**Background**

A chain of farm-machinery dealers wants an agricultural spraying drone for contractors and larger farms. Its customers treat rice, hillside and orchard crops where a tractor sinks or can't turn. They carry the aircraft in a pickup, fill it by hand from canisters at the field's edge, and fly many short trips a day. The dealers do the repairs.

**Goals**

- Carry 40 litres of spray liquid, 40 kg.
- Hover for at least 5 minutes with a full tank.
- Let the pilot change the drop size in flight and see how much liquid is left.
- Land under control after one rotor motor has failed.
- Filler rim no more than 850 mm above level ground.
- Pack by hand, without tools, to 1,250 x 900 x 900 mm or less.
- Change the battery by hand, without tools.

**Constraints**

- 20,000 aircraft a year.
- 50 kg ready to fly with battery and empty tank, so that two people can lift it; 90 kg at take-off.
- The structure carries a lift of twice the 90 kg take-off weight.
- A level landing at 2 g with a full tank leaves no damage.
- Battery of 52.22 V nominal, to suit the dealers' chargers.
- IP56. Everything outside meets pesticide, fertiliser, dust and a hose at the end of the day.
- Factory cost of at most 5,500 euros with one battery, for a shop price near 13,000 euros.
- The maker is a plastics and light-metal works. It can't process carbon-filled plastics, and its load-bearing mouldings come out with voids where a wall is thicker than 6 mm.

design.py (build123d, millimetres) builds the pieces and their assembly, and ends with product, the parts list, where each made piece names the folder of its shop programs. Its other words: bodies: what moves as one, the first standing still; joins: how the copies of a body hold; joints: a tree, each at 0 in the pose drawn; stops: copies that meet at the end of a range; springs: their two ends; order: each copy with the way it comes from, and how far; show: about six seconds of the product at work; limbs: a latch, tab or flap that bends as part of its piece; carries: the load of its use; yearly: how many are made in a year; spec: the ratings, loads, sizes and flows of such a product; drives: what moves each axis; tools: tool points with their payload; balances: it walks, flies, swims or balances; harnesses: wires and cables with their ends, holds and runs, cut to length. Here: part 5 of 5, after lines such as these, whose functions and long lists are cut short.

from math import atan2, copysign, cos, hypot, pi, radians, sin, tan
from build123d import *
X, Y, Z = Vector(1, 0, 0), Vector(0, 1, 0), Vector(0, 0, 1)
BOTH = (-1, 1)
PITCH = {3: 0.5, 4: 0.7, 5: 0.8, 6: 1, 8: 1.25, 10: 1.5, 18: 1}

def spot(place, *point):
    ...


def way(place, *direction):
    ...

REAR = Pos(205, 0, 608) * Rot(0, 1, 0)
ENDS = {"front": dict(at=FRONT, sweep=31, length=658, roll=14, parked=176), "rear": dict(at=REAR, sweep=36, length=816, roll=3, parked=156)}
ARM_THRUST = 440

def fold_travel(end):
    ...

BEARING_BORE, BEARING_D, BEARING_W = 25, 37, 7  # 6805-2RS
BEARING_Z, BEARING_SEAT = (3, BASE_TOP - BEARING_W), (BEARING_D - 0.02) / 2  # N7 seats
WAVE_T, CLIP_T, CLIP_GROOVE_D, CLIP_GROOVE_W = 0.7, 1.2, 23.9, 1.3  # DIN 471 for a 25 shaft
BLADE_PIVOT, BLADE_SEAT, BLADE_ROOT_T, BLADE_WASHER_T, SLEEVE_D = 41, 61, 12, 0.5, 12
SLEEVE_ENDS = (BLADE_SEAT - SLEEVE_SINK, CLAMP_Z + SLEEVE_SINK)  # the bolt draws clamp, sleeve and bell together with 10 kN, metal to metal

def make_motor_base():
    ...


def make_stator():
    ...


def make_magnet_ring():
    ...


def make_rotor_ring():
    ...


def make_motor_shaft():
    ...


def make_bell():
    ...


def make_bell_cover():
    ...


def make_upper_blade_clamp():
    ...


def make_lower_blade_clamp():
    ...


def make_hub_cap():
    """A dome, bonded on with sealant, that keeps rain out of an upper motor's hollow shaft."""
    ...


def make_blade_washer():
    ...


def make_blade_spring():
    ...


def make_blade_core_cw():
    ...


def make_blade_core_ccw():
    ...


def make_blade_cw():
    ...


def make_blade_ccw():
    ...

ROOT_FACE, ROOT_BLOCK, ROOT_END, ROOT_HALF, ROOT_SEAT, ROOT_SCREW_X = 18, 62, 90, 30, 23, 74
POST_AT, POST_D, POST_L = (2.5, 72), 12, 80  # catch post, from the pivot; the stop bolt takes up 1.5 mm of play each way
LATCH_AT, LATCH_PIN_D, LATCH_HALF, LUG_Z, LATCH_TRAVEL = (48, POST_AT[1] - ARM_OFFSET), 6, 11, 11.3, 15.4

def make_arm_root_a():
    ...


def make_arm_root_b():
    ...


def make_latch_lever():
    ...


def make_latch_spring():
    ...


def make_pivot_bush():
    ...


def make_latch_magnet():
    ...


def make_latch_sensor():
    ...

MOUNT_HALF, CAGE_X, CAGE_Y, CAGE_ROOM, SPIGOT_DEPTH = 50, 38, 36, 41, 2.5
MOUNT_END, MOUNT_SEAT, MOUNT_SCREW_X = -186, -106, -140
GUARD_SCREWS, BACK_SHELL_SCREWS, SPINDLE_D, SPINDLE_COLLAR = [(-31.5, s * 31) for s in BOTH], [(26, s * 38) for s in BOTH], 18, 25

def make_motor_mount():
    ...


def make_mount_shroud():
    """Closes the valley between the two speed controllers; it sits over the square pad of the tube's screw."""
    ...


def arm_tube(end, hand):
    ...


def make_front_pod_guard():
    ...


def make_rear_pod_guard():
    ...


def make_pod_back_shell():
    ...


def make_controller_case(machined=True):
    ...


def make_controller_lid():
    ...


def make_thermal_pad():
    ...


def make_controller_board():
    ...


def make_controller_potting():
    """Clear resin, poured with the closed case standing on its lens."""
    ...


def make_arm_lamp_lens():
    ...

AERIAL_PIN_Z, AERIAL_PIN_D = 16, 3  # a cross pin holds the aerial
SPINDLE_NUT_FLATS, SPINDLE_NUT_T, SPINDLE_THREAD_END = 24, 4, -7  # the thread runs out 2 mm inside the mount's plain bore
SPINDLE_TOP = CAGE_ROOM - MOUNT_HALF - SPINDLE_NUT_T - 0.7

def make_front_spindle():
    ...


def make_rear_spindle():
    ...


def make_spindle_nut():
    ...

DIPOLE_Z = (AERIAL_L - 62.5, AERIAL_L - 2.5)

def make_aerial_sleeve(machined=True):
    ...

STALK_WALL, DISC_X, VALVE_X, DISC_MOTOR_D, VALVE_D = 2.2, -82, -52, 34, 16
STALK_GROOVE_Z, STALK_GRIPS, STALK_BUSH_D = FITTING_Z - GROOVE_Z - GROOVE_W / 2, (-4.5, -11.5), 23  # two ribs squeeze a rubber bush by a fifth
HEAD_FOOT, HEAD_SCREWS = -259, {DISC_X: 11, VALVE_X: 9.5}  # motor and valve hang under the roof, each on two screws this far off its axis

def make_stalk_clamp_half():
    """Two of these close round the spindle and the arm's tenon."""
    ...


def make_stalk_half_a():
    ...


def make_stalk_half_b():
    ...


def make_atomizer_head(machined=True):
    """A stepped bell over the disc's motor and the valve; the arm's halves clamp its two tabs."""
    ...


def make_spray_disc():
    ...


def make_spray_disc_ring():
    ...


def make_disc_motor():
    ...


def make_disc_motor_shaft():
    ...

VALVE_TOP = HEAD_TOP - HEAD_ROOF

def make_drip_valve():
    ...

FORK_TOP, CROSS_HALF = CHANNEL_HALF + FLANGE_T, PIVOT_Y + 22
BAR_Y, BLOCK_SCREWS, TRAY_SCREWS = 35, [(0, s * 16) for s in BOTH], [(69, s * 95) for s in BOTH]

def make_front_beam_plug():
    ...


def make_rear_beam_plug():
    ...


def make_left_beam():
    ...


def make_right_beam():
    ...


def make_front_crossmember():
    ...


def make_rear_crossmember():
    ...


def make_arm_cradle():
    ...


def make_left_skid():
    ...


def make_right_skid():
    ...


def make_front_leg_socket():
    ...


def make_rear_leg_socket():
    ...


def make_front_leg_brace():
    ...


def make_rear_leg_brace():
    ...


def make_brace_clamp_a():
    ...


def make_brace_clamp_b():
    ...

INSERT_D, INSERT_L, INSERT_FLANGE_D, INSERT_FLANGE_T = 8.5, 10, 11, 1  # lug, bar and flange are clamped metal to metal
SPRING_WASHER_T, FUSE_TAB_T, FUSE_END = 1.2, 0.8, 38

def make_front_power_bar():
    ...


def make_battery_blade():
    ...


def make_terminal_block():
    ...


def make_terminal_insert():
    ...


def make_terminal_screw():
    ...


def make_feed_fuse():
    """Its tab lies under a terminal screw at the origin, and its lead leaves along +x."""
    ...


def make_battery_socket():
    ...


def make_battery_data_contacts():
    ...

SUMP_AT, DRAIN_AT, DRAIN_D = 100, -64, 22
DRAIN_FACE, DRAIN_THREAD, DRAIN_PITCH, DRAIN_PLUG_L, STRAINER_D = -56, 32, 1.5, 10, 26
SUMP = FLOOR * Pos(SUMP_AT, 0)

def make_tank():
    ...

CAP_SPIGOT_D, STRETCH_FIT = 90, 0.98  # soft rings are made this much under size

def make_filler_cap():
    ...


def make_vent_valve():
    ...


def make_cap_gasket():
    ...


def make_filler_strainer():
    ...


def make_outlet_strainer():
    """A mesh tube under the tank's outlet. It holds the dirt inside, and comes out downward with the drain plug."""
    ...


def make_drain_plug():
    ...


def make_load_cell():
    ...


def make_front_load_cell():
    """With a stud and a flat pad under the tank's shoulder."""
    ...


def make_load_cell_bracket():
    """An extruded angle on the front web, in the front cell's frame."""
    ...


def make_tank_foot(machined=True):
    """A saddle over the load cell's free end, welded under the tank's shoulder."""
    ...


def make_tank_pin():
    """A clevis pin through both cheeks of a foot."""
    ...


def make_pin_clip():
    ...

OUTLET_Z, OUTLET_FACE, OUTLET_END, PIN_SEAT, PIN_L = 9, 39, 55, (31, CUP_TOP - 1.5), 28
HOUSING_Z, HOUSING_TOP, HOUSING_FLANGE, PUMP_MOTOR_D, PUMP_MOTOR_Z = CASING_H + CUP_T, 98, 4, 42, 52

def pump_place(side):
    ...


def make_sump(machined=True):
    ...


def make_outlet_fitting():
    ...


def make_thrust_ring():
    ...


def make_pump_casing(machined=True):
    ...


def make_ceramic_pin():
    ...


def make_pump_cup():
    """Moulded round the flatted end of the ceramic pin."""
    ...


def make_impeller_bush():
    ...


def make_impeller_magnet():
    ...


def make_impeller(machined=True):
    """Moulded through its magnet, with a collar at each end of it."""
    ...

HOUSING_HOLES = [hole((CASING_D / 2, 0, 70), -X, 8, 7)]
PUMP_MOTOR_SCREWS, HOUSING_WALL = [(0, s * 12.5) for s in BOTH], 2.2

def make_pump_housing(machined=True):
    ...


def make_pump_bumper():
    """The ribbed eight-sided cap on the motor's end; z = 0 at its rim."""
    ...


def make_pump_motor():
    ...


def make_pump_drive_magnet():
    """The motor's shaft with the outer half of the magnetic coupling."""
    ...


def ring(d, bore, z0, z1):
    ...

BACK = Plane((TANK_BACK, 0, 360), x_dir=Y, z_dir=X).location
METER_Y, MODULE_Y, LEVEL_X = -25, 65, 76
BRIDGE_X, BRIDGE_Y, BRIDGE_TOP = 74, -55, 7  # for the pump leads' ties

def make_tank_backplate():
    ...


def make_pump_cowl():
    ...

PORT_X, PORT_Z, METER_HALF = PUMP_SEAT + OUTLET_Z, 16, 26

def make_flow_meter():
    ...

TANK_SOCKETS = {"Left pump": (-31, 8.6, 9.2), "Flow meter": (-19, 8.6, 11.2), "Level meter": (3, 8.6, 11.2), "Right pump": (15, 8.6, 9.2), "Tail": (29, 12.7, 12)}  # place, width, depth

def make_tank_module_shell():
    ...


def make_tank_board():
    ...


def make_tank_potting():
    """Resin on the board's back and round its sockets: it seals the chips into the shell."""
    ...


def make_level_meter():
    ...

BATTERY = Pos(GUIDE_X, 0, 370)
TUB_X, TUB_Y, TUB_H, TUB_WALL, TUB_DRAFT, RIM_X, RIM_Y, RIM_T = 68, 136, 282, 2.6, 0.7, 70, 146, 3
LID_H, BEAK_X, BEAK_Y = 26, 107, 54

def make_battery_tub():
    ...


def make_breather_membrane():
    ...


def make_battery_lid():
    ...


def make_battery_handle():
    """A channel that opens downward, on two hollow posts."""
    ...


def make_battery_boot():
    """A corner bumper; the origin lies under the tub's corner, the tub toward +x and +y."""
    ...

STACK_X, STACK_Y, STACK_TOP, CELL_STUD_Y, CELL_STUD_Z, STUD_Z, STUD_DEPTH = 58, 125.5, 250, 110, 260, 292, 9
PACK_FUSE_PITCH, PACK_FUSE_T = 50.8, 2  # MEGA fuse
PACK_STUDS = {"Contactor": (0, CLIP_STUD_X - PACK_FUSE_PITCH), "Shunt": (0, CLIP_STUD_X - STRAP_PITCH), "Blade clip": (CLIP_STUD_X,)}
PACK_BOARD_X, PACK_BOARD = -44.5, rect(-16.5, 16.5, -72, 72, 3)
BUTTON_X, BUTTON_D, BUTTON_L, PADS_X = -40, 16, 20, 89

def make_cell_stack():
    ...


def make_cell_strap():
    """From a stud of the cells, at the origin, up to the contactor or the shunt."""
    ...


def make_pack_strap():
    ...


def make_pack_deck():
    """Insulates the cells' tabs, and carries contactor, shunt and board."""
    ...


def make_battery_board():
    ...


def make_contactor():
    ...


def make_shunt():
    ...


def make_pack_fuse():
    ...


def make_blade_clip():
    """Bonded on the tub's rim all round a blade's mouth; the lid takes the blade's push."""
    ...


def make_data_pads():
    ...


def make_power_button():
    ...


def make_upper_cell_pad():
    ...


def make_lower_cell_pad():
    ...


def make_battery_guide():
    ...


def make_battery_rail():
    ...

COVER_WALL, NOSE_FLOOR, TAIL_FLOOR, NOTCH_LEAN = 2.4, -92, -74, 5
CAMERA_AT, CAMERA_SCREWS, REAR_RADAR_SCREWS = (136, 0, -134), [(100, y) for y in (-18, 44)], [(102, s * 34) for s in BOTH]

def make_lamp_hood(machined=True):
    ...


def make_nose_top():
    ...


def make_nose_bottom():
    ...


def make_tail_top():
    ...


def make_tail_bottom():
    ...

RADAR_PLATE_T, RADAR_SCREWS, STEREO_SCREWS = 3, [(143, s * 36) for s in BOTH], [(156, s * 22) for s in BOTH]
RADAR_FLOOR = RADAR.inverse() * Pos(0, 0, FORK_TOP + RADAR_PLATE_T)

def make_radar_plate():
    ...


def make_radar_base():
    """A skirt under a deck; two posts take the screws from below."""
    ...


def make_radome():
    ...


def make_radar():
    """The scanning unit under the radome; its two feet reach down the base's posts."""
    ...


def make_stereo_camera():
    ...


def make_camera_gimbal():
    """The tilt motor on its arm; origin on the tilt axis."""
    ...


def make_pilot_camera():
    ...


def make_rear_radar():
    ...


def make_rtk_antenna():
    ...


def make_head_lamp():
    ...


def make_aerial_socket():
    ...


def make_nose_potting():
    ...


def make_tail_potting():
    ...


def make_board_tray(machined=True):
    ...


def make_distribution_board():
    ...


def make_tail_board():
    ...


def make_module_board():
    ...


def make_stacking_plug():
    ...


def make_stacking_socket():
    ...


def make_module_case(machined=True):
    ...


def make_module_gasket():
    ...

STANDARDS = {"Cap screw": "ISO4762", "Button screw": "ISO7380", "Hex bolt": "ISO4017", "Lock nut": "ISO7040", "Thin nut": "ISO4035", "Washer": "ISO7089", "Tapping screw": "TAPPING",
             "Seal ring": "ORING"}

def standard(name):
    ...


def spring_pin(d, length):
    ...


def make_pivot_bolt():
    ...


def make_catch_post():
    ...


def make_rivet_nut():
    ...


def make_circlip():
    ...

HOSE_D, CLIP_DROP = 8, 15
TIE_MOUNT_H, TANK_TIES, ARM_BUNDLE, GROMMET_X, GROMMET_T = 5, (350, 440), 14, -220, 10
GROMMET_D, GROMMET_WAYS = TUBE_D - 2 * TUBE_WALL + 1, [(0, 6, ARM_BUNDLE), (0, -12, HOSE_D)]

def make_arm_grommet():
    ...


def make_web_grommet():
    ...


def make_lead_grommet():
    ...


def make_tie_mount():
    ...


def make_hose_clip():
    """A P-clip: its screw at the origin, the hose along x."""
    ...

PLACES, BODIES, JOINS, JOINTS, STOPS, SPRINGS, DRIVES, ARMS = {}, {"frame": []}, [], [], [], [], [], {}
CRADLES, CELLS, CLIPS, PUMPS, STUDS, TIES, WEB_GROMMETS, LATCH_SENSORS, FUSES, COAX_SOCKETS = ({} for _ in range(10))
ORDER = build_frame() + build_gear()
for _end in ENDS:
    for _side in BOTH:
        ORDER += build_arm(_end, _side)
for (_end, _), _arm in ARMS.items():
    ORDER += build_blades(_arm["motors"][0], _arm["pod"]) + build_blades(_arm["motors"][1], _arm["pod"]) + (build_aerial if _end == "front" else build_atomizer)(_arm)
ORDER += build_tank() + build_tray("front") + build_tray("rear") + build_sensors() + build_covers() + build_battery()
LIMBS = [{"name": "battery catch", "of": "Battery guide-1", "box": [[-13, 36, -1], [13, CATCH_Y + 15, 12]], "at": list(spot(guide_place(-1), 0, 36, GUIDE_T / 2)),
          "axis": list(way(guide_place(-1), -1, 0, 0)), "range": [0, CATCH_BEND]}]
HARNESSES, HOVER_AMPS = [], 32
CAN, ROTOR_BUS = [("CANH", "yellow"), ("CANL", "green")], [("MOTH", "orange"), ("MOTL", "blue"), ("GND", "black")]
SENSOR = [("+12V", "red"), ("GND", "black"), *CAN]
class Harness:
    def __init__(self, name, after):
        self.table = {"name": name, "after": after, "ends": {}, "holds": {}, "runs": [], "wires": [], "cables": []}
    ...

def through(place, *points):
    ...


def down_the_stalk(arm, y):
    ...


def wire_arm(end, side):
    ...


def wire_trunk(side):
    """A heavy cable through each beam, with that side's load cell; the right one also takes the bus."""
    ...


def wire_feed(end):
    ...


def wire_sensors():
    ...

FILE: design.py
def wire_tank():
    module, loom = "Tank board-1", Harness("Tank", "@rear boards")
    refs = {name: f"J{k + 1}" for k, name in enumerate(TANK_SOCKETS)}
    loom.socket("module", module, refs["Tail"], mm2=0.34)
    loom.socket("board", MAIN_BOARDS["rear"], "J9", mm2=0.34)  # a JWPF contact takes AWG26 to AWG22
    for x in TANK_TIES:
        loom.tie(f"tie {x}", x, 7)
    loom.run("module", 310, through(BACK, (36, 10, 8), (56, 12, 7), (64, 40, 7), (66, 90, 7)) + [[26, 100, 504], [32, 150, 520]], f"tie {TANK_TIES[0]}", cover="sleeve")
    loom.run(f"tie {TANK_TIES[0]}", 92, [], f"tie {TANK_TIES[1]}", cover="sleeve")
    loom.run(f"tie {TANK_TIES[1]}", 260, through(REAR, (-10, 152, -48), (60, 141, -52), (110, 132, -54), (134, 108, -54)), "board", cover="sleeve")
    for pin, (net, colour) in enumerate((*SENSOR, ("VPUMP1", "brown"), ("GND", "black"), ("GND", "black"), ("VPUMP2", "brown")), 1):
        loom.wire(net, f"board.{pin}", f"module.{pin}", "AWG22 " + colour, 1.9 if pin > len(SENSOR) else 0.3)
    loom = Harness("Flow meter", "Level meter-1")
    loom.end("meter", "Flow meter-1", "lead", BACK, (-8, METER_Y + 18, 20), Y)
    loom.socket("module", module, refs["Flow meter"])
    loom.run("meter", 60, [], "module")
    loom.wires("module", "meter", [*SENSOR[:2], ("FLOW1", "white"), ("FLOW2", "blue")])
    loom = Harness("Level meter", "Level meter-1")
    loom.end("meter", "Level meter-1", "lead", BACK, (LEVEL_X + 2, 22, 15), -X)
    loom.socket("module", module, refs["Level meter"])
    loom.run("meter", 120, through(BACK, (46, 10, 25), (14, 6, 22)), "module")
    loom.wires("module", "meter", [*SENSOR[:2], ("LEVEL", "white"), ("EMPTY", "blue")])
    for name, side in (("Left", -1), ("Right", 1)):
        pump, arm = pump_place(side), ARMS["rear", side]
        loom = Harness(name + " pump", f"@{name.lower()} pump motor")
        loom.end("motor", PUMPS[side][0], "lead", pump, (PUMP_MOTOR_D / 2, 0, HOUSING_HOLES[0]["at"].Z), X)
        loom.socket("module", module, refs[name + " pump"], mm2=0.34, fitted_in_place=True)
        loom.hold("tie", BACK, (side * BRIDGE_X, BRIDGE_Y, BRIDGE_TOP + 2), Y, tie="Tank backplate-1")
        loom.run("motor", 110, [[6, side * 100, 240], [17, side * 84, 275]], "tie", cover="sleeve")
        loom.run("tie", 130 if side < 0 else 140, through(BACK, (side * 70, -16, 8), (side * 52, 2, 5.5), (side * 36, 5, 6)), "module", cover="sleeve")
        loom.wires("module", "motor", [(f"VPUMP{1 + (side > 0)}", "red"), ("GND", "black"), (f"PUMP{1 + (side > 0)}", "white")], "AWG22", 1.9)
        hose = Harness(name + " pump hose", f"@{name.lower()} pump motor")
        hose.end("pump", PUMPS[side][1], "fitting", pump, (OUTLET_END, 0, OUTLET_Z), X)
        hose.end("meter", "Flow meter-1", "fitting", BACK, (side * PORT_X, METER_Y - METER_HALF, PORT_Z), -Y)
        hose.run("pump", 72, [[20, side * PORT_X, 266]], "meter")
        hose.cable(HOSE, HOSE_D, "pump", "meter")
        hose, (clip, seat) = Harness(name + " spray hose", arm["valve"]), CLIPS[side]
        hose.end("meter", "Flow meter-1", "fitting", BACK, (side * PORT_X, METER_Y + METER_HALF, PORT_Z), Y, after="@tank")
        hose.hold("clip", seat, (0, -CLIP_DROP, HOSE_D / 2 + 1.2), X, by=clip)
        hose.hold("grommet", arm["mount"], (GROMMET_X + GROMMET_T / 2, 0, GROMMET_WAYS[1][1]), X, by=arm["grommet"])
        hose.end("valve", arm["valve"], "fitting", arm["fitting"], (VALVE_X, 0, VALVE_TOP), Z)
        hose.run("meter", 300, [[22, side * 54, 415], [20, side * 100, 472], [2, side * 142, 496], [-24, side * 168, 508], [-16, side * 192, 513]], "clip")
        slack = [(130 + 95 * k, 14 * (-1) ** k, -10) for k in range(5)]
        hose.run("clip", 925 if side < 0 else 910, [[75, side * 196, 540], [132, side * 197, 567]] + through(REAR, (-40, side * 200, -25), (-10, side * 203, -17)) + through(arm["tube"], (ROOT_FACE, arm["hand"] * 9, -8), *slack), "grommet")
        hose.run("grommet", 580, through(arm["pod"], (-100, 0, -12), (-36, -2, -11), (-9, -2.5, -22)) + down_the_stalk(arm, -2.5) + through(arm["fitting"], (-45, -2, -172)), "valve")
        hose.cable(HOSE, HOSE_D, "meter", "valve")


def wire_battery():
    taps = [("GND", "black"), *((f"CELL{k}", "white") for k in range(1, 14)), ("+52V", "red"), *((f"TS{k}", "blue") for k in (1, 2, 3))]
    for k, (name, on, at, out, length, points, cores) in enumerate((
            ("Cell taps", "Cell stack", (PACK_BOARD_X, -100, STACK_TOP), Z, 75, [(PACK_BOARD_X, -80, 284)], taps),
            ("Contactor coil", "Contactor", (-4, 27 - BAR_Y, 272), Y, 65, [(-14, 16, 280), (-28, 14, 283)], [("VLOGIC", "red"), ("COIL", "black")]),
            ("Shunt leads", "Shunt", (16, BAR_Y - 13, 270), -Y, 80, [(0, 2, 276), (-26, -10, 283)], [("SENSE+", "green"), ("SENSE-", "white")]),
            ("Pack data", "Data pads", (PADS_X, 0, TUB_H + 4), -X, 170, [(30, 8, 286), (-14, 12, 288), (-30, 42, 284)], CAN),
            ("Pack button", "Power button", (BUTTON_X, 0, TUB_H + LID_H - BUTTON_L), -Z, 105, [(-50, 16, 272), (-55, 36, 292)], [("BUTTON", "white"), ("GND", "black"), ("GLOW", "green")]))):
        loom = Harness(name, "Pack strap-1")
        loom.end("unit", on + "-1", "lead", BATTERY, at, out)
        loom.socket("board", "Battery board-1", f"J{k + 1}")
        loom.run("unit", length, through(BATTERY, *points), "board", cover="twisted" if len(cores) < 4 else "sleeve")
        loom.wires("board", "unit", cores)
        if on == "Contactor":
            stud = STUDS["pack", "plus"][1]
            loom.end("output", stud, "ring M6", BATTERY, (PACK_STUDS[on][1], -BAR_Y, STUD_Z + PACK_FUSE_T), Y, row=list(Z), after=stud)
            loom.run("output", 90, through(BATTERY, (20, -2, 296), (-12, 8, 294), (-31, 12, 287)), "board")
            loom.wire("OUTPUT", "board.3", "output.1", "AWG22 silicone orange", 1)


MAIN_BOARDS, HOSE = {"front": "Distribution board-1", "rear": "Tail board-1"}, "yellow PU hose 8x6"
for _side in BOTH:
    wire_trunk(_side)
for _end in ENDS:
    wire_feed(_end)
    for _side in BOTH:
        wire_arm(_end, _side)
wire_sensors()
wire_tank()
wire_battery()

# ---------------------------------------------------------------- pieces

BLACK, GRAPHITE, GREY, ANODISED = "#17181a", "#2e3035", "#8f9493", "black anodised"
MADE = {
    ("aluminium 6061-T6", ANODISED): ["Left beam", "Right beam", "Front crossmember", "Rear crossmember", "Left skid", "Right skid", "Front leg brace", "Rear leg brace", "Upper blade clamp", "Lower blade clamp", "Latch lever", "Load cell bracket"],
    ("aluminium 6061-T6", "aluminium"): ["Front beam plug", "Rear beam plug"],
    ("aluminium 7075-T6", "aluminium"): ["Motor shaft"],
    ("aluminium 5052-H32", ANODISED): ["Bell cover", "Controller lid", "Radar plate"],
    ("aluminium A380", BLACK + " paint"): ["Motor base", "Bell", "Motor mount", "Front leg socket", "Rear leg socket", "Pump housing", "Module case"],
    ("aluminium A380", GRAPHITE + " paint"): ["Arm root A", "Arm root B", "Controller case"],
    ("mild steel S235", "#3b3f47 paint"): ["Rotor ring"],
    ("stainless steel 304", "stainless steel"): ["Front spindle", "Rear spindle", "Latch spring"],
    ("copper", "copper"): ["Front power bar", "Battery blade", "Cell strap", "Pack strap"],
    ("PA6-GF30", "#34353a plastic"): ["Blade CCW", "Blade CW", "Blade core CCW", "Blade core CW"],  # glass-filled nylon
    ("PA6-GF30", BLACK + " plastic"): ["Arm cradle", "Brace clamp A", "Brace clamp B", "Stalk clamp half", "Atomizer head", "Battery handle", "Board tray", "Tank module shell"],
    ("PA6-GF30", GRAPHITE + " plastic"): ["Stalk half A", "Stalk half B"],
    ("PA6", BLACK + " plastic"): ["Battery guide", "Battery rail"],
    ("PA6-GF30 V0", BLACK + " plastic"): ["Terminal block", "Battery socket", "Pack deck"],
    ("PP", "#1f2022 plastic"): ["Front pod guard", "Rear pod guard", "Pod back shell", "Mount shroud", "Filler cap"],
    ("PP-GF30", BLACK + " plastic"): ["Pump casing", "Pump cup", "Impeller", "Spray disc", "Spray disc ring"],
    ("HDPE", "#d3d4d0 plastic"): ["Tank"],
    ("HDPE", BLACK + " plastic"): ["Sump", "Tank foot", "Tank backplate"],
    ("PC-ABS", GREY + " paint"): ["Nose top", "Nose bottom", "Tail top", "Tail bottom"],
    ("ASA", GREY + " plastic"): ["Radome"],
    ("ASA", "#4b4f52 plastic"): ["Radar base", "Pump cowl"],
    ("ASA", BLACK + " plastic"): ["Aerial sleeve", "Lamp hood", "Hub cap"],
    ("PC-ABS V0", "#55585b plastic"): ["Battery tub"],
    ("PC-ABS V0", BLACK + " plastic"): ["Battery lid"],
    ("PC", "clear"): ["Arm lamp lens"],
    ("TPU", "black rubber"): ["Battery boot", "Pump bumper"],
    ("PET", "white plastic"): ["Blade washer"],
    ("silicone", "grey rubber"): ["Thermal pad", "Module gasket"],
    ("rubber EPDM", "black rubber"): ["Arm grommet"],
    ("foam", "black rubber"): ["Cap gasket", "Upper cell pad", "Lower cell pad"],
    ("FR4", "green"): ["Controller board", "Distribution board", "Tail board", "Radio board", "Avionics board", "Spray board", "Tank board", "Battery board"],
}


def thread(d, start, end, male=False, pitch=None):
    return {"male": male, "d": d, "pitch": pitch or PITCH[d], "from": list(start), "to": list(end)}


def bought(name, finish, material, grams, *threads, **words):
    return {"bought": name, "finish": finish, "material": material, "grams": grams, **({"threads": list(threads)} if threads else {}), **words}


PIECES = {name: {"folder": name.lower().replace(" ", "_"), "material": material, "finish": finish} for (material, finish), names in MADE.items() for name in names}
PIECES["Front spindle"]["threads"] = PIECES["Rear spindle"]["threads"] = [thread(SPINDLE_D, (0, 0, SPINDLE_TOP), (0, 0, SPINDLE_THREAD_END), True)]
PIECES |= {name: {"bought": f"{STANDARDS[kind]} {size}"} for name in PLACES for kind, _, size in [name.rpartition(" ")] if kind in STANDARDS}
PIECES |= {f"{arm['name'].capitalize()} arm tube": bought(f"carbon fibre tube 50 x 2 x {length}, cut and drilled", "#26292b plastic", "carbon fibre", round(0.47 * length))
           for (end, _), arm in ARMS.items() for length in [ENDS[end]["length"] + MOUNT_SEAT - ROOT_SEAT]}
_disc_motor, _pump_motor = "brushless motor 3446 with driver, IP67, 52 V 80 W", "brushless motor 4244 with driver and magnetic coupling, IP67, 52 V 100 W"
_resin = "clear polyurethane potting resin, poured"
_rotor_motor = "frameless brushless motor 100 x 33, 36 slots, 42 magnets, 48 rpm/V, 52 V 4000 W"
_terminals = {name: [thread(6, (x, 0, STUD_Z), (x, 0, STUD_Z - STUD_DEPTH)) for x in studs] for name, studs in PACK_STUDS.items()}
_cell_studs = [thread(6, (0, s * CELL_STUD_Y, CELL_STUD_Z), (0, s * CELL_STUD_Y, CELL_STUD_Z - STUD_DEPTH)) for s in BOTH]
_head_threads = {x: [thread(3, (0, s * y, VALVE_TOP), (0, s * y, VALVE_TOP - 7.5)) for s in BOTH] for x, y in HEAD_SCREWS.items()}
_camera, _load_cell = "12 MP pilot camera with H.264 over Ethernet, on a tilt gimbal motor, 12 V 5 W", "beam load cell 40 kg, bridge for 3 to 10 V, IP67"
PIECES |= {
    "Bearing outer ring": {"bought": "BEARING 6805"},
    "Bearing inner ring": {"bought": "BEARING 6805"},
    "Stator": bought(_rotor_motor, "copper", "electrical steel", 620),
    "Magnet ring": bought(_rotor_motor, "nickel", "neodymium", 142),
    "Wave spring": bought("wave spring washer 25 x 29", "blackened steel", "spring steel", 1, flexible=True),
    "Circlip": bought("circlip DIN 471 25 x 1.2", "blackened steel", "spring steel", 2, flexible=True),
    "Blade sleeve": bought("stainless spacer sleeve 8 x 12 x 18", "stainless steel", "stainless steel 304", 9),
    "Blade spring": bought("disc spring 24 x 13 x 0.5, free height 1.3, 180 N at 1", "stainless steel", "stainless spring steel 301", 1.2, flexible=True),
    "Spindle nut": bought("thin nut M18 x 1, 24 across flats, 4 high", "stainless steel", "stainless steel 304", 8, thread(SPINDLE_D, (0, 0, 0), (0, 0, SPINDLE_NUT_T))),
    "Latch magnet": bought("neodymium rod magnet 4 x 20, N38, epoxy-coated", "black plastic", "neodymium", 2),
    "Latch sensor": bought("reed sensor with flange, normally open, closes at 6 mT, IP67", "black plastic", "PA6", 5),
    "Pivot bush": bought("flanged wrapped bronze bush 10 x 12 x 17", "bronze", "phosphor bronze", 6),
    "Dipole": bought("dipole aerial 2.4 and 5.8 GHz", "brass", "brass C260", 8),
    "Disc motor": bought(_disc_motor, "black paint", "aluminium 6061-T6", 140, *_head_threads[DISC_X]),
    "Disc motor shaft": bought(_disc_motor, "stainless steel", "stainless steel 304", 6, thread(3, (0, 0, 3), (0, 0, 11))),
    "Drip valve": bought("anti-drip check valve with nozzle, push-in fitting for 8 mm hose", "black plastic", "PP", 14, *_head_threads[VALVE_X]),
    "Web grommet": bought("cable grommet for a 25 mm hole, 13 mm bore", "black rubber", "rubber EPDM", 3),
    "Lead grommet": bought("cable grommet for an 8 mm hole, 4 mm bore", "black rubber", "rubber EPDM", 0.3),
    "Vent valve": bought("silicone umbrella valve 18 mm", "black rubber", "silicone", 0.5),
    "Stalk sleeve": bought("EPDM sleeve for an 18 mm shaft, 23 x 13", "black rubber", "rubber EPDM", 2.5),
    "Rivet nut": bought("blind rivet nut M5, knurled, thin head, for a 7 mm hole", "zinc steel", "mild steel S235", 1.6, thread(5, (0, 0, -4), (0, 0, -10)), set=True),
    "Pivot bolt": bought("hexagon bolt ISO 4014 M10 x 100, class 10.9, cut to 90", "zinc steel", "bolt steel 23MnB4", 66, thread(10, (0, 0, -74), (0, 0, -90), True)),
    "Catch post": bought("shoulder screw ISO 7379 12 x 80, M10, class 12.9", "blackened steel", "alloy steel 42CrMo4", 96, thread(10, (0, 0, -POST_L), (0, 0, -POST_L - 16), True)),
    "Latch pin": bought("slotted spring pin ISO 8752 6 x 36", "stainless steel", "stainless spring steel 301", 5),
    "Aerial pin": bought("slotted spring pin ISO 8752 3 x 22", "stainless steel", "stainless spring steel 301", 0.7),
    "Tie mount": bought("adhesive cable tie mount 16 x 16", "black plastic", "PA6", 0.5),
    "Hose clip": bought("P-clip for 8 mm hose", "black plastic", "PA6", 1),
    "Load cell": bought(_load_cell, "black paint", "aluminium 6061-T6", 70),
    "Tank pin": bought("grooved clevis pin 6 x 40", "stainless steel", "stainless steel 304", 11),
    "Pin clip": bought("push-on spring clip for a 6 mm grooved clevis pin", "stainless steel", "stainless spring steel 301", 0.4, flexible=True),
    "Front load cell": bought(_load_cell + ", with load pad", "black paint", "aluminium 6061-T6", 65),
    "Filler strainer": bought("filler strainer basket 98 mm, stainless mesh", "stainless steel", "stainless steel 304", 45),
    "Outlet strainer": bought("line strainer tube 26 x 54, PP with 50 mesh stainless gauze", "white plastic", "PP", 5),
    "Drain plug": bought("wing plug M32 x 1.5 with O-ring groove", "black plastic", "PP", 10, thread(DRAIN_THREAD, (0, 0, 0), (0, 0, DRAIN_PLUG_L), True, DRAIN_PITCH)),
    "Outlet fitting": bought("push-in fitting M10 x 1 with seal, for 8 mm hose", "black plastic", "PP", 4, thread(10, (0, 0, 0), (0, 0, -7), True, 1)),
    "Impeller bush": bought("carbon-graphite bearing bush 4 x 7 x 18.5", "black plastic", "ceramic", 1),
    "Thrust ring": bought("alumina thrust washer 4 x 8 x 1.5", "white plastic", "ceramic", 0.2),
    "Ceramic pin": bought("ceramic pump shaft 4 x 28, one end flatted", "white plastic", "ceramic", 1),
    "Impeller magnet": bought("encapsulated neodymium ring magnet 21 x 10 x 12, 4 poles, flatted bore", "black plastic", "neodymium", 22),
    "Pump motor": bought(_pump_motor, "aluminium", "aluminium 6061-T6", 170, *(thread(3, (x, y, HOUSING_TOP - HOUSING_WALL), (x, y, HOUSING_TOP - HOUSING_WALL - 7)) for x, y in PUMP_MOTOR_SCREWS)),
    "Pump drive magnet": bought(_pump_motor, "nickel", "mild steel S235", 90),
    "Flow meter": bought("two-channel electromagnetic flow meter, 12 V 1 W, push-in fittings for 8 mm hose", "black plastic", "PP", 160),
    "Level meter": bought("capacitive level sensor, 12 V 0.1 W", "black plastic", "PA6", 20),
    "Cell stack": bought("lithium pouch cell stack 14S, 52.22 V 30 Ah, tabs welded, with balance leads and three thermistors", "aluminium", "lithium cells", 10100, *_cell_studs),
    "Contactor": bought("sealed DC contactor 80 V 400 A, 700 A for 60 s, 48 V coil with economiser, M6 terminals", "black plastic", "PA6-GF30 V0", 300, *_terminals["Contactor"]),
    "Shunt": bought("current shunt 50 microohm, 750 A, on an insulating base, with sense leads", "brass", "brass C360", 130, *_terminals["Shunt"]),
    "Pack fuse": bought("bolt-down MEGA fuse 70 V 450 A, M6", "tin", "copper", 12),
    "Blade clip": bought("floating bus bar connector for a 4 mm blade, 350 A, sprung silver-plated contacts, M6 terminal", "black plastic", "copper", 55, *_terminals["Blade clip"]),
    "Data pads": bought("sealed target connector for spring pins, 2 gold pads, with leads", "black plastic", "PA6", 3),
    "Breather membrane": bought("vent 10 x 5.5, ePTFE film on a polyester backing with an acrylic adhesive ring, IP67, 1 l/min at 7 kPa", "white plastic", "PET", 0.05),
    "Power button": bought("16 mm push button with LED ring, IP67, with leads", "black plastic", "PA6", 10),
    "Radar": bought("rotating phased-array radar, 24 V 15 W", "black plastic", "PC", 380, *(thread(4, spot(RADAR_FLOOR, x, y, 3.5), spot(RADAR_FLOOR, x, y, 12)) for x, y in RADAR_SCREWS)),
    "Stereo camera": bought("stereo camera, 90 x 106 degrees, with its own depth processor, obstacle ranges over CAN, 12 V 3 W", "black plastic", "PC", 110, *(thread(4, (x, y, FORK_TOP), (x, y, FORK_TOP - 8)) for x, y in STEREO_SCREWS)),
    "Camera gimbal": bought(_camera, "#3c4042 plastic", "PC", 100, *(thread(4, *((x - CAMERA_AT[0], y, z - CAMERA_AT[2]) for z in (NOSE_FLOOR, NOSE_FLOOR - 7.5))) for x, y in CAMERA_SCREWS)),
    "Pilot camera": bought(_camera, "#4b4f52 plastic", "PC", 70),
    "Rear radar": bought("rear and downward radar, 12 V 4 W", "#6f7373 plastic", "PC", 100, *(thread(4, (x, y, -74), (x, y, -82)) for x, y in REAR_RADAR_SCREWS)),
    "RTK antenna": bought("dual-band GNSS antenna, M10 stud", GREY + " plastic", "ASA", 35, thread(10, (0, 0, 0), (0, 0, -9), True)),
    "Stacking plug": bought("surface-mount pin header, 2 x 10, 1.27 pitch", "black plastic", "phosphor bronze", 0.4),
    "Stacking socket": bought("surface-mount socket strip, 2 x 10, 1.27 pitch, 5 mm mated height", "black plastic", "phosphor bronze", 0.6),
    "Aerial socket": bought("upright SMA socket for boards, sealed", "brass", "brass C360", 1.7),
    "Controller potting": bought(_resin, "clear", "resin", 75),
    "Nose potting": bought(_resin, "clear", "resin", 150),
    "Tail potting": bought(_resin, "clear", "resin", 180),
    "Tank potting": bought(_resin, "clear", "resin", 5),
    "Terminal insert": bought("flanged knurled brass insert M6, 8.5 x 10, flange 11", "brass", "brass C360", 2.7, thread(6, (0, 0, 0), (0, 0, -INSERT_L))),
    "Terminal screw": bought("button screw M6 x 14 with captive conical spring washer", "stainless steel", "stainless steel 304", 5, thread(6, (0, 0, 0), (0, 0, SPRING_WASHER_T - 14), True)),
    "Feed fuse": bought("sealed bolt-on fuse 10 A 80 V, M6 tab, four 200 C silicone leads", "black plastic", "PA6-GF30 V0", 6),
    "Battery data contacts": bought("sealed spring-pin connector, 2 pins, 10 mm press-in body, 2 mm stroke", "black plastic", "PA6", 2),
    "Head lamp": bought("sealed LED lamp 24 V 3 W", "clear", "PC", 18),
}


def parked(end, side):
    """An arm's latch open, and its blades folded back along it."""
    arm, pose = ARMS[end, side], {}
    for motor in arm["motors"]:
        turn = (ENDS[end]["parked"] * arm["hand"] + 90 - motor["angle"]) % 360 - 180
        pose |= {motor["name"]: motor["sense"] * turn, motor["name"] + " blade 1": 90 - motor["lag"][0], motor["name"] + " blade 2": -90 - motor["lag"][1]}
    return pose | {arm["latch"]: LATCH_TRAVEL}


# The blades fold first, then the front arm, and the rear arm over it.
for (_end, _side), _arm in ARMS.items():
    _arm["fold"]["after"] = parked("front", _side) | parked("rear", _side) | ({ARMS["front", _side]["body"]: fold_travel("front")} if _end == "rear" else {})

_running = {drive["joint"]: 70 if drive["joint"] == "camera tilt" else 720 for drive in DRIVES}
SHOW = [{"move": _running, "seconds": 2.5, "steady": True},
        {"move": {joint: value + _running.get(joint, 0) for arm in ARMS for joint, value in parked(*arm).items()} | {"camera tilt": 0}, "seconds": 1.2},
        *[{"move": {ARMS[end, side]["body"]: fold_travel(end) for side in BOTH}, "seconds": 1.2} for end in ENDS]]


def copies(name, piece):
    return [place * piece for place in PLACES[name]]


if __name__ == "__main__":
    assembly = Compound(children=[
        *copies("Left beam", make_left_beam()),  # Left beam
        *copies("Right beam", make_right_beam()),  # Right beam
        *copies("Rivet nut", make_rivet_nut()),  # Rivet nut
        *copies("Lead grommet", make_lead_grommet()),  # Lead grommet
        *copies("Front beam plug", make_front_beam_plug()),  # Front beam plug
        *copies("Front crossmember", make_front_crossmember()),  # Front crossmember
        *copies("Button screw M6x20", standard("Button screw M6x20")),  # Button screw M6x20
        *copies("Web grommet", make_web_grommet()),  # Web grommet
        *copies("Latch sensor", make_latch_sensor()),  # Latch sensor
        *copies("Cap screw M3x8", standard("Cap screw M3x8")),  # Cap screw M3x8
        *copies("Terminal block", make_terminal_block()),  # Terminal block
        *copies("Terminal insert", make_terminal_insert()),  # Terminal insert
        *copies("Button screw M4x8", standard("Button screw M4x8")),  # Button screw M4x8
        *copies("Front power bar", make_front_power_bar()),  # Front power bar
        *copies("Terminal screw", make_terminal_screw()),  # Terminal screw
        *copies("Feed fuse", make_feed_fuse()),  # Feed fuse
        *copies("Rear beam plug", make_rear_beam_plug()),  # Rear beam plug
        *copies("Rear crossmember", make_rear_crossmember()),  # Rear crossmember
        *copies("Battery blade", make_battery_blade()),  # Battery blade
        *copies("Battery socket", make_battery_socket()),  # Battery socket
        *copies("Battery data contacts", make_battery_data_contacts()),  # Battery data contacts
        *copies("Arm cradle", make_arm_cradle()),  # Arm cradle
        *copies("Cap screw M5x14", standard("Cap screw M5x14")),  # Cap screw M5x14
        *copies("Battery guide", make_battery_guide()),  # Battery guide
        *copies("Button screw M5x12", standard("Button screw M5x12")),  # Button screw M5x12
        *copies("Hose clip", make_hose_clip()),  # Hose clip
        *copies("Battery rail", make_battery_rail()),  # Battery rail
        *copies("Load cell bracket", make_load_cell_bracket()),  # Load cell bracket
        *copies("Cap screw M5x16", standard("Cap screw M5x16")),  # Cap screw M5x16
        *copies("Load cell", make_load_cell()),  # Load cell
        *copies("Cap screw M5x30", standard("Cap screw M5x30")),  # Cap screw M5x30
        *copies("Front load cell", make_front_load_cell()),  # Front load cell
        *copies("Tie mount", make_tie_mount()),  # Tie mount
        *copies("Left skid", make_left_skid()),  # Left skid
        *copies("Front leg socket", make_front_leg_socket()),  # Front leg socket
        *copies("Button screw M5x45", standard("Button screw M5x45")),  # Button screw M5x45
        *copies("Lock nut M5", standard("Lock nut M5")),  # Lock nut M5
        *copies("Rear leg socket", make_rear_leg_socket()),  # Rear leg socket
        *copies("Cap screw M5x10", standard("Cap screw M5x10")),  # Cap screw M5x10
        *copies("Right skid", make_right_skid()),  # Right skid
        *copies("Brace clamp B", make_brace_clamp_b()),  # Brace clamp B
        *copies("Front leg brace", make_front_leg_brace()),  # Front leg brace
        *copies("Brace clamp A", make_brace_clamp_a()),  # Brace clamp A
        *copies("Tapping screw 3.5x13", standard("Tapping screw 3.5x13")),  # Tapping screw 3.5x13
        *copies("Rear leg brace", make_rear_leg_brace()),  # Rear leg brace
        *copies("Front left arm tube", arm_tube("front", -1)),  # Front left arm tube
        *copies("Arm grommet", make_arm_grommet()),  # Arm grommet
        *copies("Arm root B", make_arm_root_b()),  # Arm root B
        *copies("Motor mount", make_motor_mount()),  # Motor mount
        *copies("Mount shroud", make_mount_shroud()),  # Mount shroud
        *copies("Button screw M4x6", standard("Button screw M4x6")),  # Button screw M4x6
        *copies("Pivot bush", make_pivot_bush()),  # Pivot bush
        *copies("Button screw M4x10", standard("Button screw M4x10")),  # Button screw M4x10
        *copies("Thin nut M6", standard("Thin nut M6")),  # Thin nut M6
        *copies("Hex bolt M6x20", standard("Hex bolt M6x20")),  # Hex bolt M6x20
        *copies("Latch spring", make_latch_spring()),  # Latch spring
        *copies("Latch lever", make_latch_lever()),  # Latch lever
        *copies("Latch magnet", make_latch_magnet()),  # Latch magnet
        *copies("Latch pin", spring_pin(LATCH_PIN_D, 36)),  # Latch pin
        *copies("Front spindle", make_front_spindle()),  # Front spindle
        *copies("Spindle nut", make_spindle_nut()),  # Spindle nut
        *copies("Motor base", make_motor_base()),  # Motor base
        *copies("Bearing outer ring", ring(BEARING_D, 29.3, 0, BEARING_W)),  # Bearing outer ring
        *copies("Bearing inner ring", ring(28.8, BEARING_BORE, 0, BEARING_W)),  # Bearing inner ring
        *copies("Stator", make_stator()),  # Stator
        *copies("Motor shaft", make_motor_shaft()),  # Motor shaft
        *copies("Wave spring", ring(28.8, BEARING_BORE + 0.2, BEARING_Z[0] - WAVE_T, BEARING_Z[0])),  # Wave spring
        *copies("Circlip", make_circlip()),  # Circlip

        *copies("Rotor ring", make_rotor_ring()),  # Rotor ring
        *copies("Magnet ring", make_magnet_ring()),  # Magnet ring
        *copies("Bell", make_bell()),  # Bell
        *copies("Bell cover", make_bell_cover()),  # Bell cover
        *copies("Cap screw M4x14", standard("Cap screw M4x14")),  # Cap screw M4x14
        *copies("Cap screw M6x20", standard("Cap screw M6x20")),  # Cap screw M6x20
        *copies("Controller case", make_controller_case()),  # Controller case
        *copies("Thermal pad", make_thermal_pad()),  # Thermal pad
        *copies("Controller board", make_controller_board()),  # Controller board
        *copies("Button screw M3x6", standard("Button screw M3x6")),  # Button screw M3x6
        *copies("Arm lamp lens", make_arm_lamp_lens()),  # Arm lamp lens
        *copies("Controller lid", make_controller_lid()),  # Controller lid
        *copies("Controller potting", make_controller_potting()),  # Controller potting
        *copies("Cap screw M4x28", standard("Cap screw M4x28")),  # Cap screw M4x28
        *copies("Washer M12", standard("Washer M12")),  # Washer M12
        *copies("Catch post", make_catch_post()),  # Catch post
        *copies("Lock nut M10", standard("Lock nut M10")),  # Lock nut M10
        *copies("Washer M10", standard("Washer M10")),  # Washer M10
        *copies("Pivot bolt", make_pivot_bolt()),  # Pivot bolt
        *copies("Front right arm tube", arm_tube("front", 1)),  # Front right arm tube
        *copies("Arm root A", make_arm_root_a()),  # Arm root A
        *copies("Rear left arm tube", arm_tube("rear", 1)),  # Rear left arm tube
        *copies("Rear spindle", make_rear_spindle()),  # Rear spindle
        *copies("Rear right arm tube", arm_tube("rear", -1)),  # Rear right arm tube
        *copies("Blade sleeve", ring(SLEEVE_D - 0.02, 8.1, *SLEEVE_ENDS)),  # Blade sleeve
        *copies("Blade washer", make_blade_washer()),  # Blade washer
        *copies("Blade core CW", make_blade_core_cw()),  # Blade core CW
        *copies("Blade CW", make_blade_cw()),  # Blade CW
        *copies("Blade spring", make_blade_spring()),  # Blade spring
        *copies("Upper blade clamp", make_upper_blade_clamp()),  # Upper blade clamp
        *copies("Lower blade clamp", make_lower_blade_clamp()),  # Lower blade clamp
        *copies("Hub cap", make_hub_cap()),  # Hub cap
        *copies("Button screw M8x30", standard("Button screw M8x30")),  # Button screw M8x30
        *copies("Blade core CCW", make_blade_core_ccw()),  # Blade core CCW
        *copies("Blade CCW", make_blade_ccw()),  # Blade CCW
        *copies("Aerial sleeve", make_aerial_sleeve()),  # Aerial sleeve
        *copies("Dipole", ring(6, 0, *DIPOLE_Z)),  # Dipole
        *copies("Aerial pin", spring_pin(AERIAL_PIN_D, 22)),  # Aerial pin
        *copies("Stalk sleeve", ring(STALK_BUSH_D, STRETCH_FIT * SPINDLE_D, STALK_GRIPS[1] - 3, STALK_GRIPS[0] + 3)),  # Stalk sleeve
        *copies("Stalk clamp half", make_stalk_clamp_half()),  # Stalk clamp half
        *copies("Atomizer head", make_atomizer_head()),  # Atomizer head
        *copies("Stalk half B", make_stalk_half_b()),  # Stalk half B
        *copies("Disc motor", make_disc_motor()),  # Disc motor
        *copies("Disc motor shaft", make_disc_motor_shaft()),  # Disc motor shaft
        *copies("Drip valve", make_drip_valve()),  # Drip valve
        *copies("Stalk half A", make_stalk_half_a()),  # Stalk half A
        *copies("Tapping screw 2.9x9.5", standard("Tapping screw 2.9x9.5")),  # Tapping screw 2.9x9.5
        *copies("Spray disc", make_spray_disc()),  # Spray disc
        *copies("Spray disc ring", make_spray_disc_ring()),  # Spray disc ring
        *copies("Button screw M3x8", standard("Button screw M3x8")),  # Button screw M3x8
        *copies("Tank", make_tank()),  # Tank
        *copies("Tank foot", make_tank_foot()),  # Tank foot
        *copies("Sump", make_sump()),  # Sump
        *copies("Tank backplate", make_tank_backplate()),  # Tank backplate
        *copies("Drain plug", make_drain_plug()),  # Drain plug
        *copies("Seal ring 32x2", standard("Seal ring 32x2")),  # Seal ring 32x2
        *copies("Outlet strainer", make_outlet_strainer()),  # Outlet strainer
        *copies("Flow meter", make_flow_meter()),  # Flow meter
        *copies("Tapping screw 3.5x9.5", standard("Tapping screw 3.5x9.5")),  # Tapping screw 3.5x9.5
        *copies("Tank module shell", make_tank_module_shell()),  # Tank module shell
        *copies("Tank board", make_tank_board()),  # Tank board
        *copies("Tank potting", make_tank_potting()),  # Tank potting
        *copies("Level meter", make_level_meter()),  # Level meter
        *copies("Seal ring 20x2", standard("Seal ring 20x2")),  # Seal ring 20x2
        *copies("Pump casing", make_pump_casing()),  # Pump casing
        *copies("Thrust ring", make_thrust_ring()),  # Thrust ring
        *copies("Outlet fitting", make_outlet_fitting()),  # Outlet fitting
        *copies("Seal ring 50x1.5", standard("Seal ring 50x1.5")),  # Seal ring 50x1.5
        *copies("Pump cup", make_pump_cup()),  # Pump cup
        *copies("Ceramic pin", make_ceramic_pin()),  # Ceramic pin
        *copies("Impeller magnet", make_impeller_magnet()),  # Impeller magnet
        *copies("Impeller", make_impeller()),  # Impeller
        *copies("Impeller bush", make_impeller_bush()),  # Impeller bush
        *copies("Pump housing", make_pump_housing()),  # Pump housing
        *copies("Pump motor", make_pump_motor()),  # Pump motor
        *copies("Pump drive magnet", make_pump_drive_magnet()),  # Pump drive magnet
        *copies("Tapping screw 4.2x32", standard("Tapping screw 4.2x32")),  # Tapping screw 4.2x32
        *copies("Pump bumper", make_pump_bumper()),  # Pump bumper
        *copies("Tank pin", make_tank_pin()),  # Tank pin
        *copies("Pin clip", make_pin_clip()),  # Pin clip
        *copies("Board tray", make_board_tray()),  # Board tray
        *copies("Distribution board", make_distribution_board()),  # Distribution board
        *copies("Stacking socket", make_stacking_socket()),  # Stacking socket
        *copies("Aerial socket", make_aerial_socket()),  # Aerial socket
        *copies("Nose potting", make_nose_potting()),  # Nose potting
        *copies("Radio board", make_module_board()),  # Radio board
        *copies("Stacking plug", make_stacking_plug()),  # Stacking plug
        *copies("Module case", make_module_case()),  # Module case
        *copies("Breather membrane", make_breather_membrane()),  # Breather membrane
        *copies("Module gasket", make_module_gasket()),  # Module gasket
        *copies("Tapping screw 2.9x25", standard("Tapping screw 2.9x25")),  # Tapping screw 2.9x25
        *copies("Avionics board", make_module_board()),  # Avionics board
        *copies("Spray board", make_module_board()),  # Spray board
        *copies("Tapping screw 2.9x13", standard("Tapping screw 2.9x13")),  # Tapping screw 2.9x13
        *copies("Tail board", make_tail_board()),  # Tail board
        *copies("Tail potting", make_tail_potting()),  # Tail potting
        *copies("Radar plate", make_radar_plate()),  # Radar plate
        *copies("Stereo camera", make_stereo_camera()),  # Stereo camera
        *copies("Radar base", make_radar_base()),  # Radar base
        *copies("Radar", make_radar()),  # Radar
        *copies("Button screw M4x12", standard("Button screw M4x12")),  # Button screw M4x12
        *copies("Radome", make_radome()),  # Radome
        *copies("Nose bottom", make_nose_bottom()),  # Nose bottom
        *copies("Lamp hood", make_lamp_hood()),  # Lamp hood
        *copies("Head lamp", make_head_lamp()),  # Head lamp
        *copies("Camera gimbal", make_camera_gimbal()),  # Camera gimbal
        *copies("Pilot camera", make_pilot_camera()),  # Pilot camera
        *copies("Cap screw M4x8", standard("Cap screw M4x8")),  # Cap screw M4x8
        *copies("Nose top", make_nose_top()),  # Nose top
        *copies("Tail bottom", make_tail_bottom()),  # Tail bottom
        *copies("Rear radar", make_rear_radar()),  # Rear radar
        *copies("Tail top", make_tail_top()),  # Tail top
        *copies("RTK antenna", make_rtk_antenna()),  # RTK antenna
        *copies("Thin nut M10", standard("Thin nut M10")),  # Thin nut M10
        *copies("Pump cowl", make_pump_cowl()),  # Pump cowl
        *copies("Pod back shell", make_pod_back_shell()),  # Pod back shell
        *copies("Front pod guard", make_front_pod_guard()),  # Front pod guard
        *copies("Rear pod guard", make_rear_pod_guard()),  # Rear pod guard
        *copies("Filler strainer", make_filler_strainer()),  # Filler strainer
        *copies("Filler cap", make_filler_cap()),  # Filler cap
        *copies("Vent valve", make_vent_valve()),  # Vent valve
        *copies("Cap gasket", make_cap_gasket()),  # Cap gasket
        *copies("Battery tub", make_battery_tub()),  # Battery tub
        *copies("Battery boot", make_battery_boot()),  # Battery boot
        *copies("Cell stack", make_cell_stack()),  # Cell stack
        *copies("Upper cell pad", make_upper_cell_pad()),  # Upper cell pad
        *copies("Lower cell pad", make_lower_cell_pad()),  # Lower cell pad
        *copies("Pack deck", make_pack_deck()),  # Pack deck
        *copies("Contactor", make_contactor()),  # Contactor
        *copies("Shunt", make_shunt()),  # Shunt
        *copies("Battery board", make_battery_board()),  # Battery board
        *copies("Blade clip", make_blade_clip()),  # Blade clip
        *copies("Data pads", make_data_pads()),  # Data pads
        *copies("Cell strap", make_cell_strap()),  # Cell strap
        *copies("Pack fuse", make_pack_fuse()),  # Pack fuse
        *copies("Power button", make_power_button()),  # Power button
        *copies("Pack strap", make_pack_strap()),  # Pack strap
        *copies("Button screw M6x10", standard("Button screw M6x10")),  # Button screw M6x10
        *copies("Battery lid", make_battery_lid()),  # Battery lid
        *copies("Battery handle", make_battery_handle()),  # Battery handle
        *copies("Tapping screw 4.2x16", standard("Tapping screw 4.2x16")),  # Tapping screw 4.2x16
    ])

product = {
    "name": "Agricultural spraying drone, 40 litres",
    "yearly": 20000,
    "pieces": PIECES,
    "bodies": BODIES,
    "joins": JOINS,
    "joints": JOINTS,
    "stops": STOPS,
    "limbs": LIMBS,
    "springs": SPRINGS,
    "drives": DRIVES,
    "tools": [{"on": "Tank-1", "at": [-150, 0, 480], "payload_kg": 40}],
    "carries": [{"on": ["Tank-1"], "newtons": 400}],
    "balances": True,
    "harnesses": HARNESSES,
    "order": list(ORDER),
    "show": SHOW,
    "spec": {"grams": 50000, "size": [None, None, 780], "volts": 52.22, "ip": 56,
             "loads": [{"on": f"Motor mount-{k + 1}", "newtons": ARM_THRUST, "way": list(way(arm["pod"], *Z)), "at": list(spot(arm["pod"], 0, 0, MOUNT_HALF - 5))} for k, arm in enumerate(ARMS.values())],
             "flows": [{"of": "water", "bar": 1, "in": list(spot(SUMP, DRAIN_AT, 25, 15)), "out": list(spot(pump_place(side), OUTLET_END - 1, 0, OUTLET_Z))} for side in BOTH]},
}
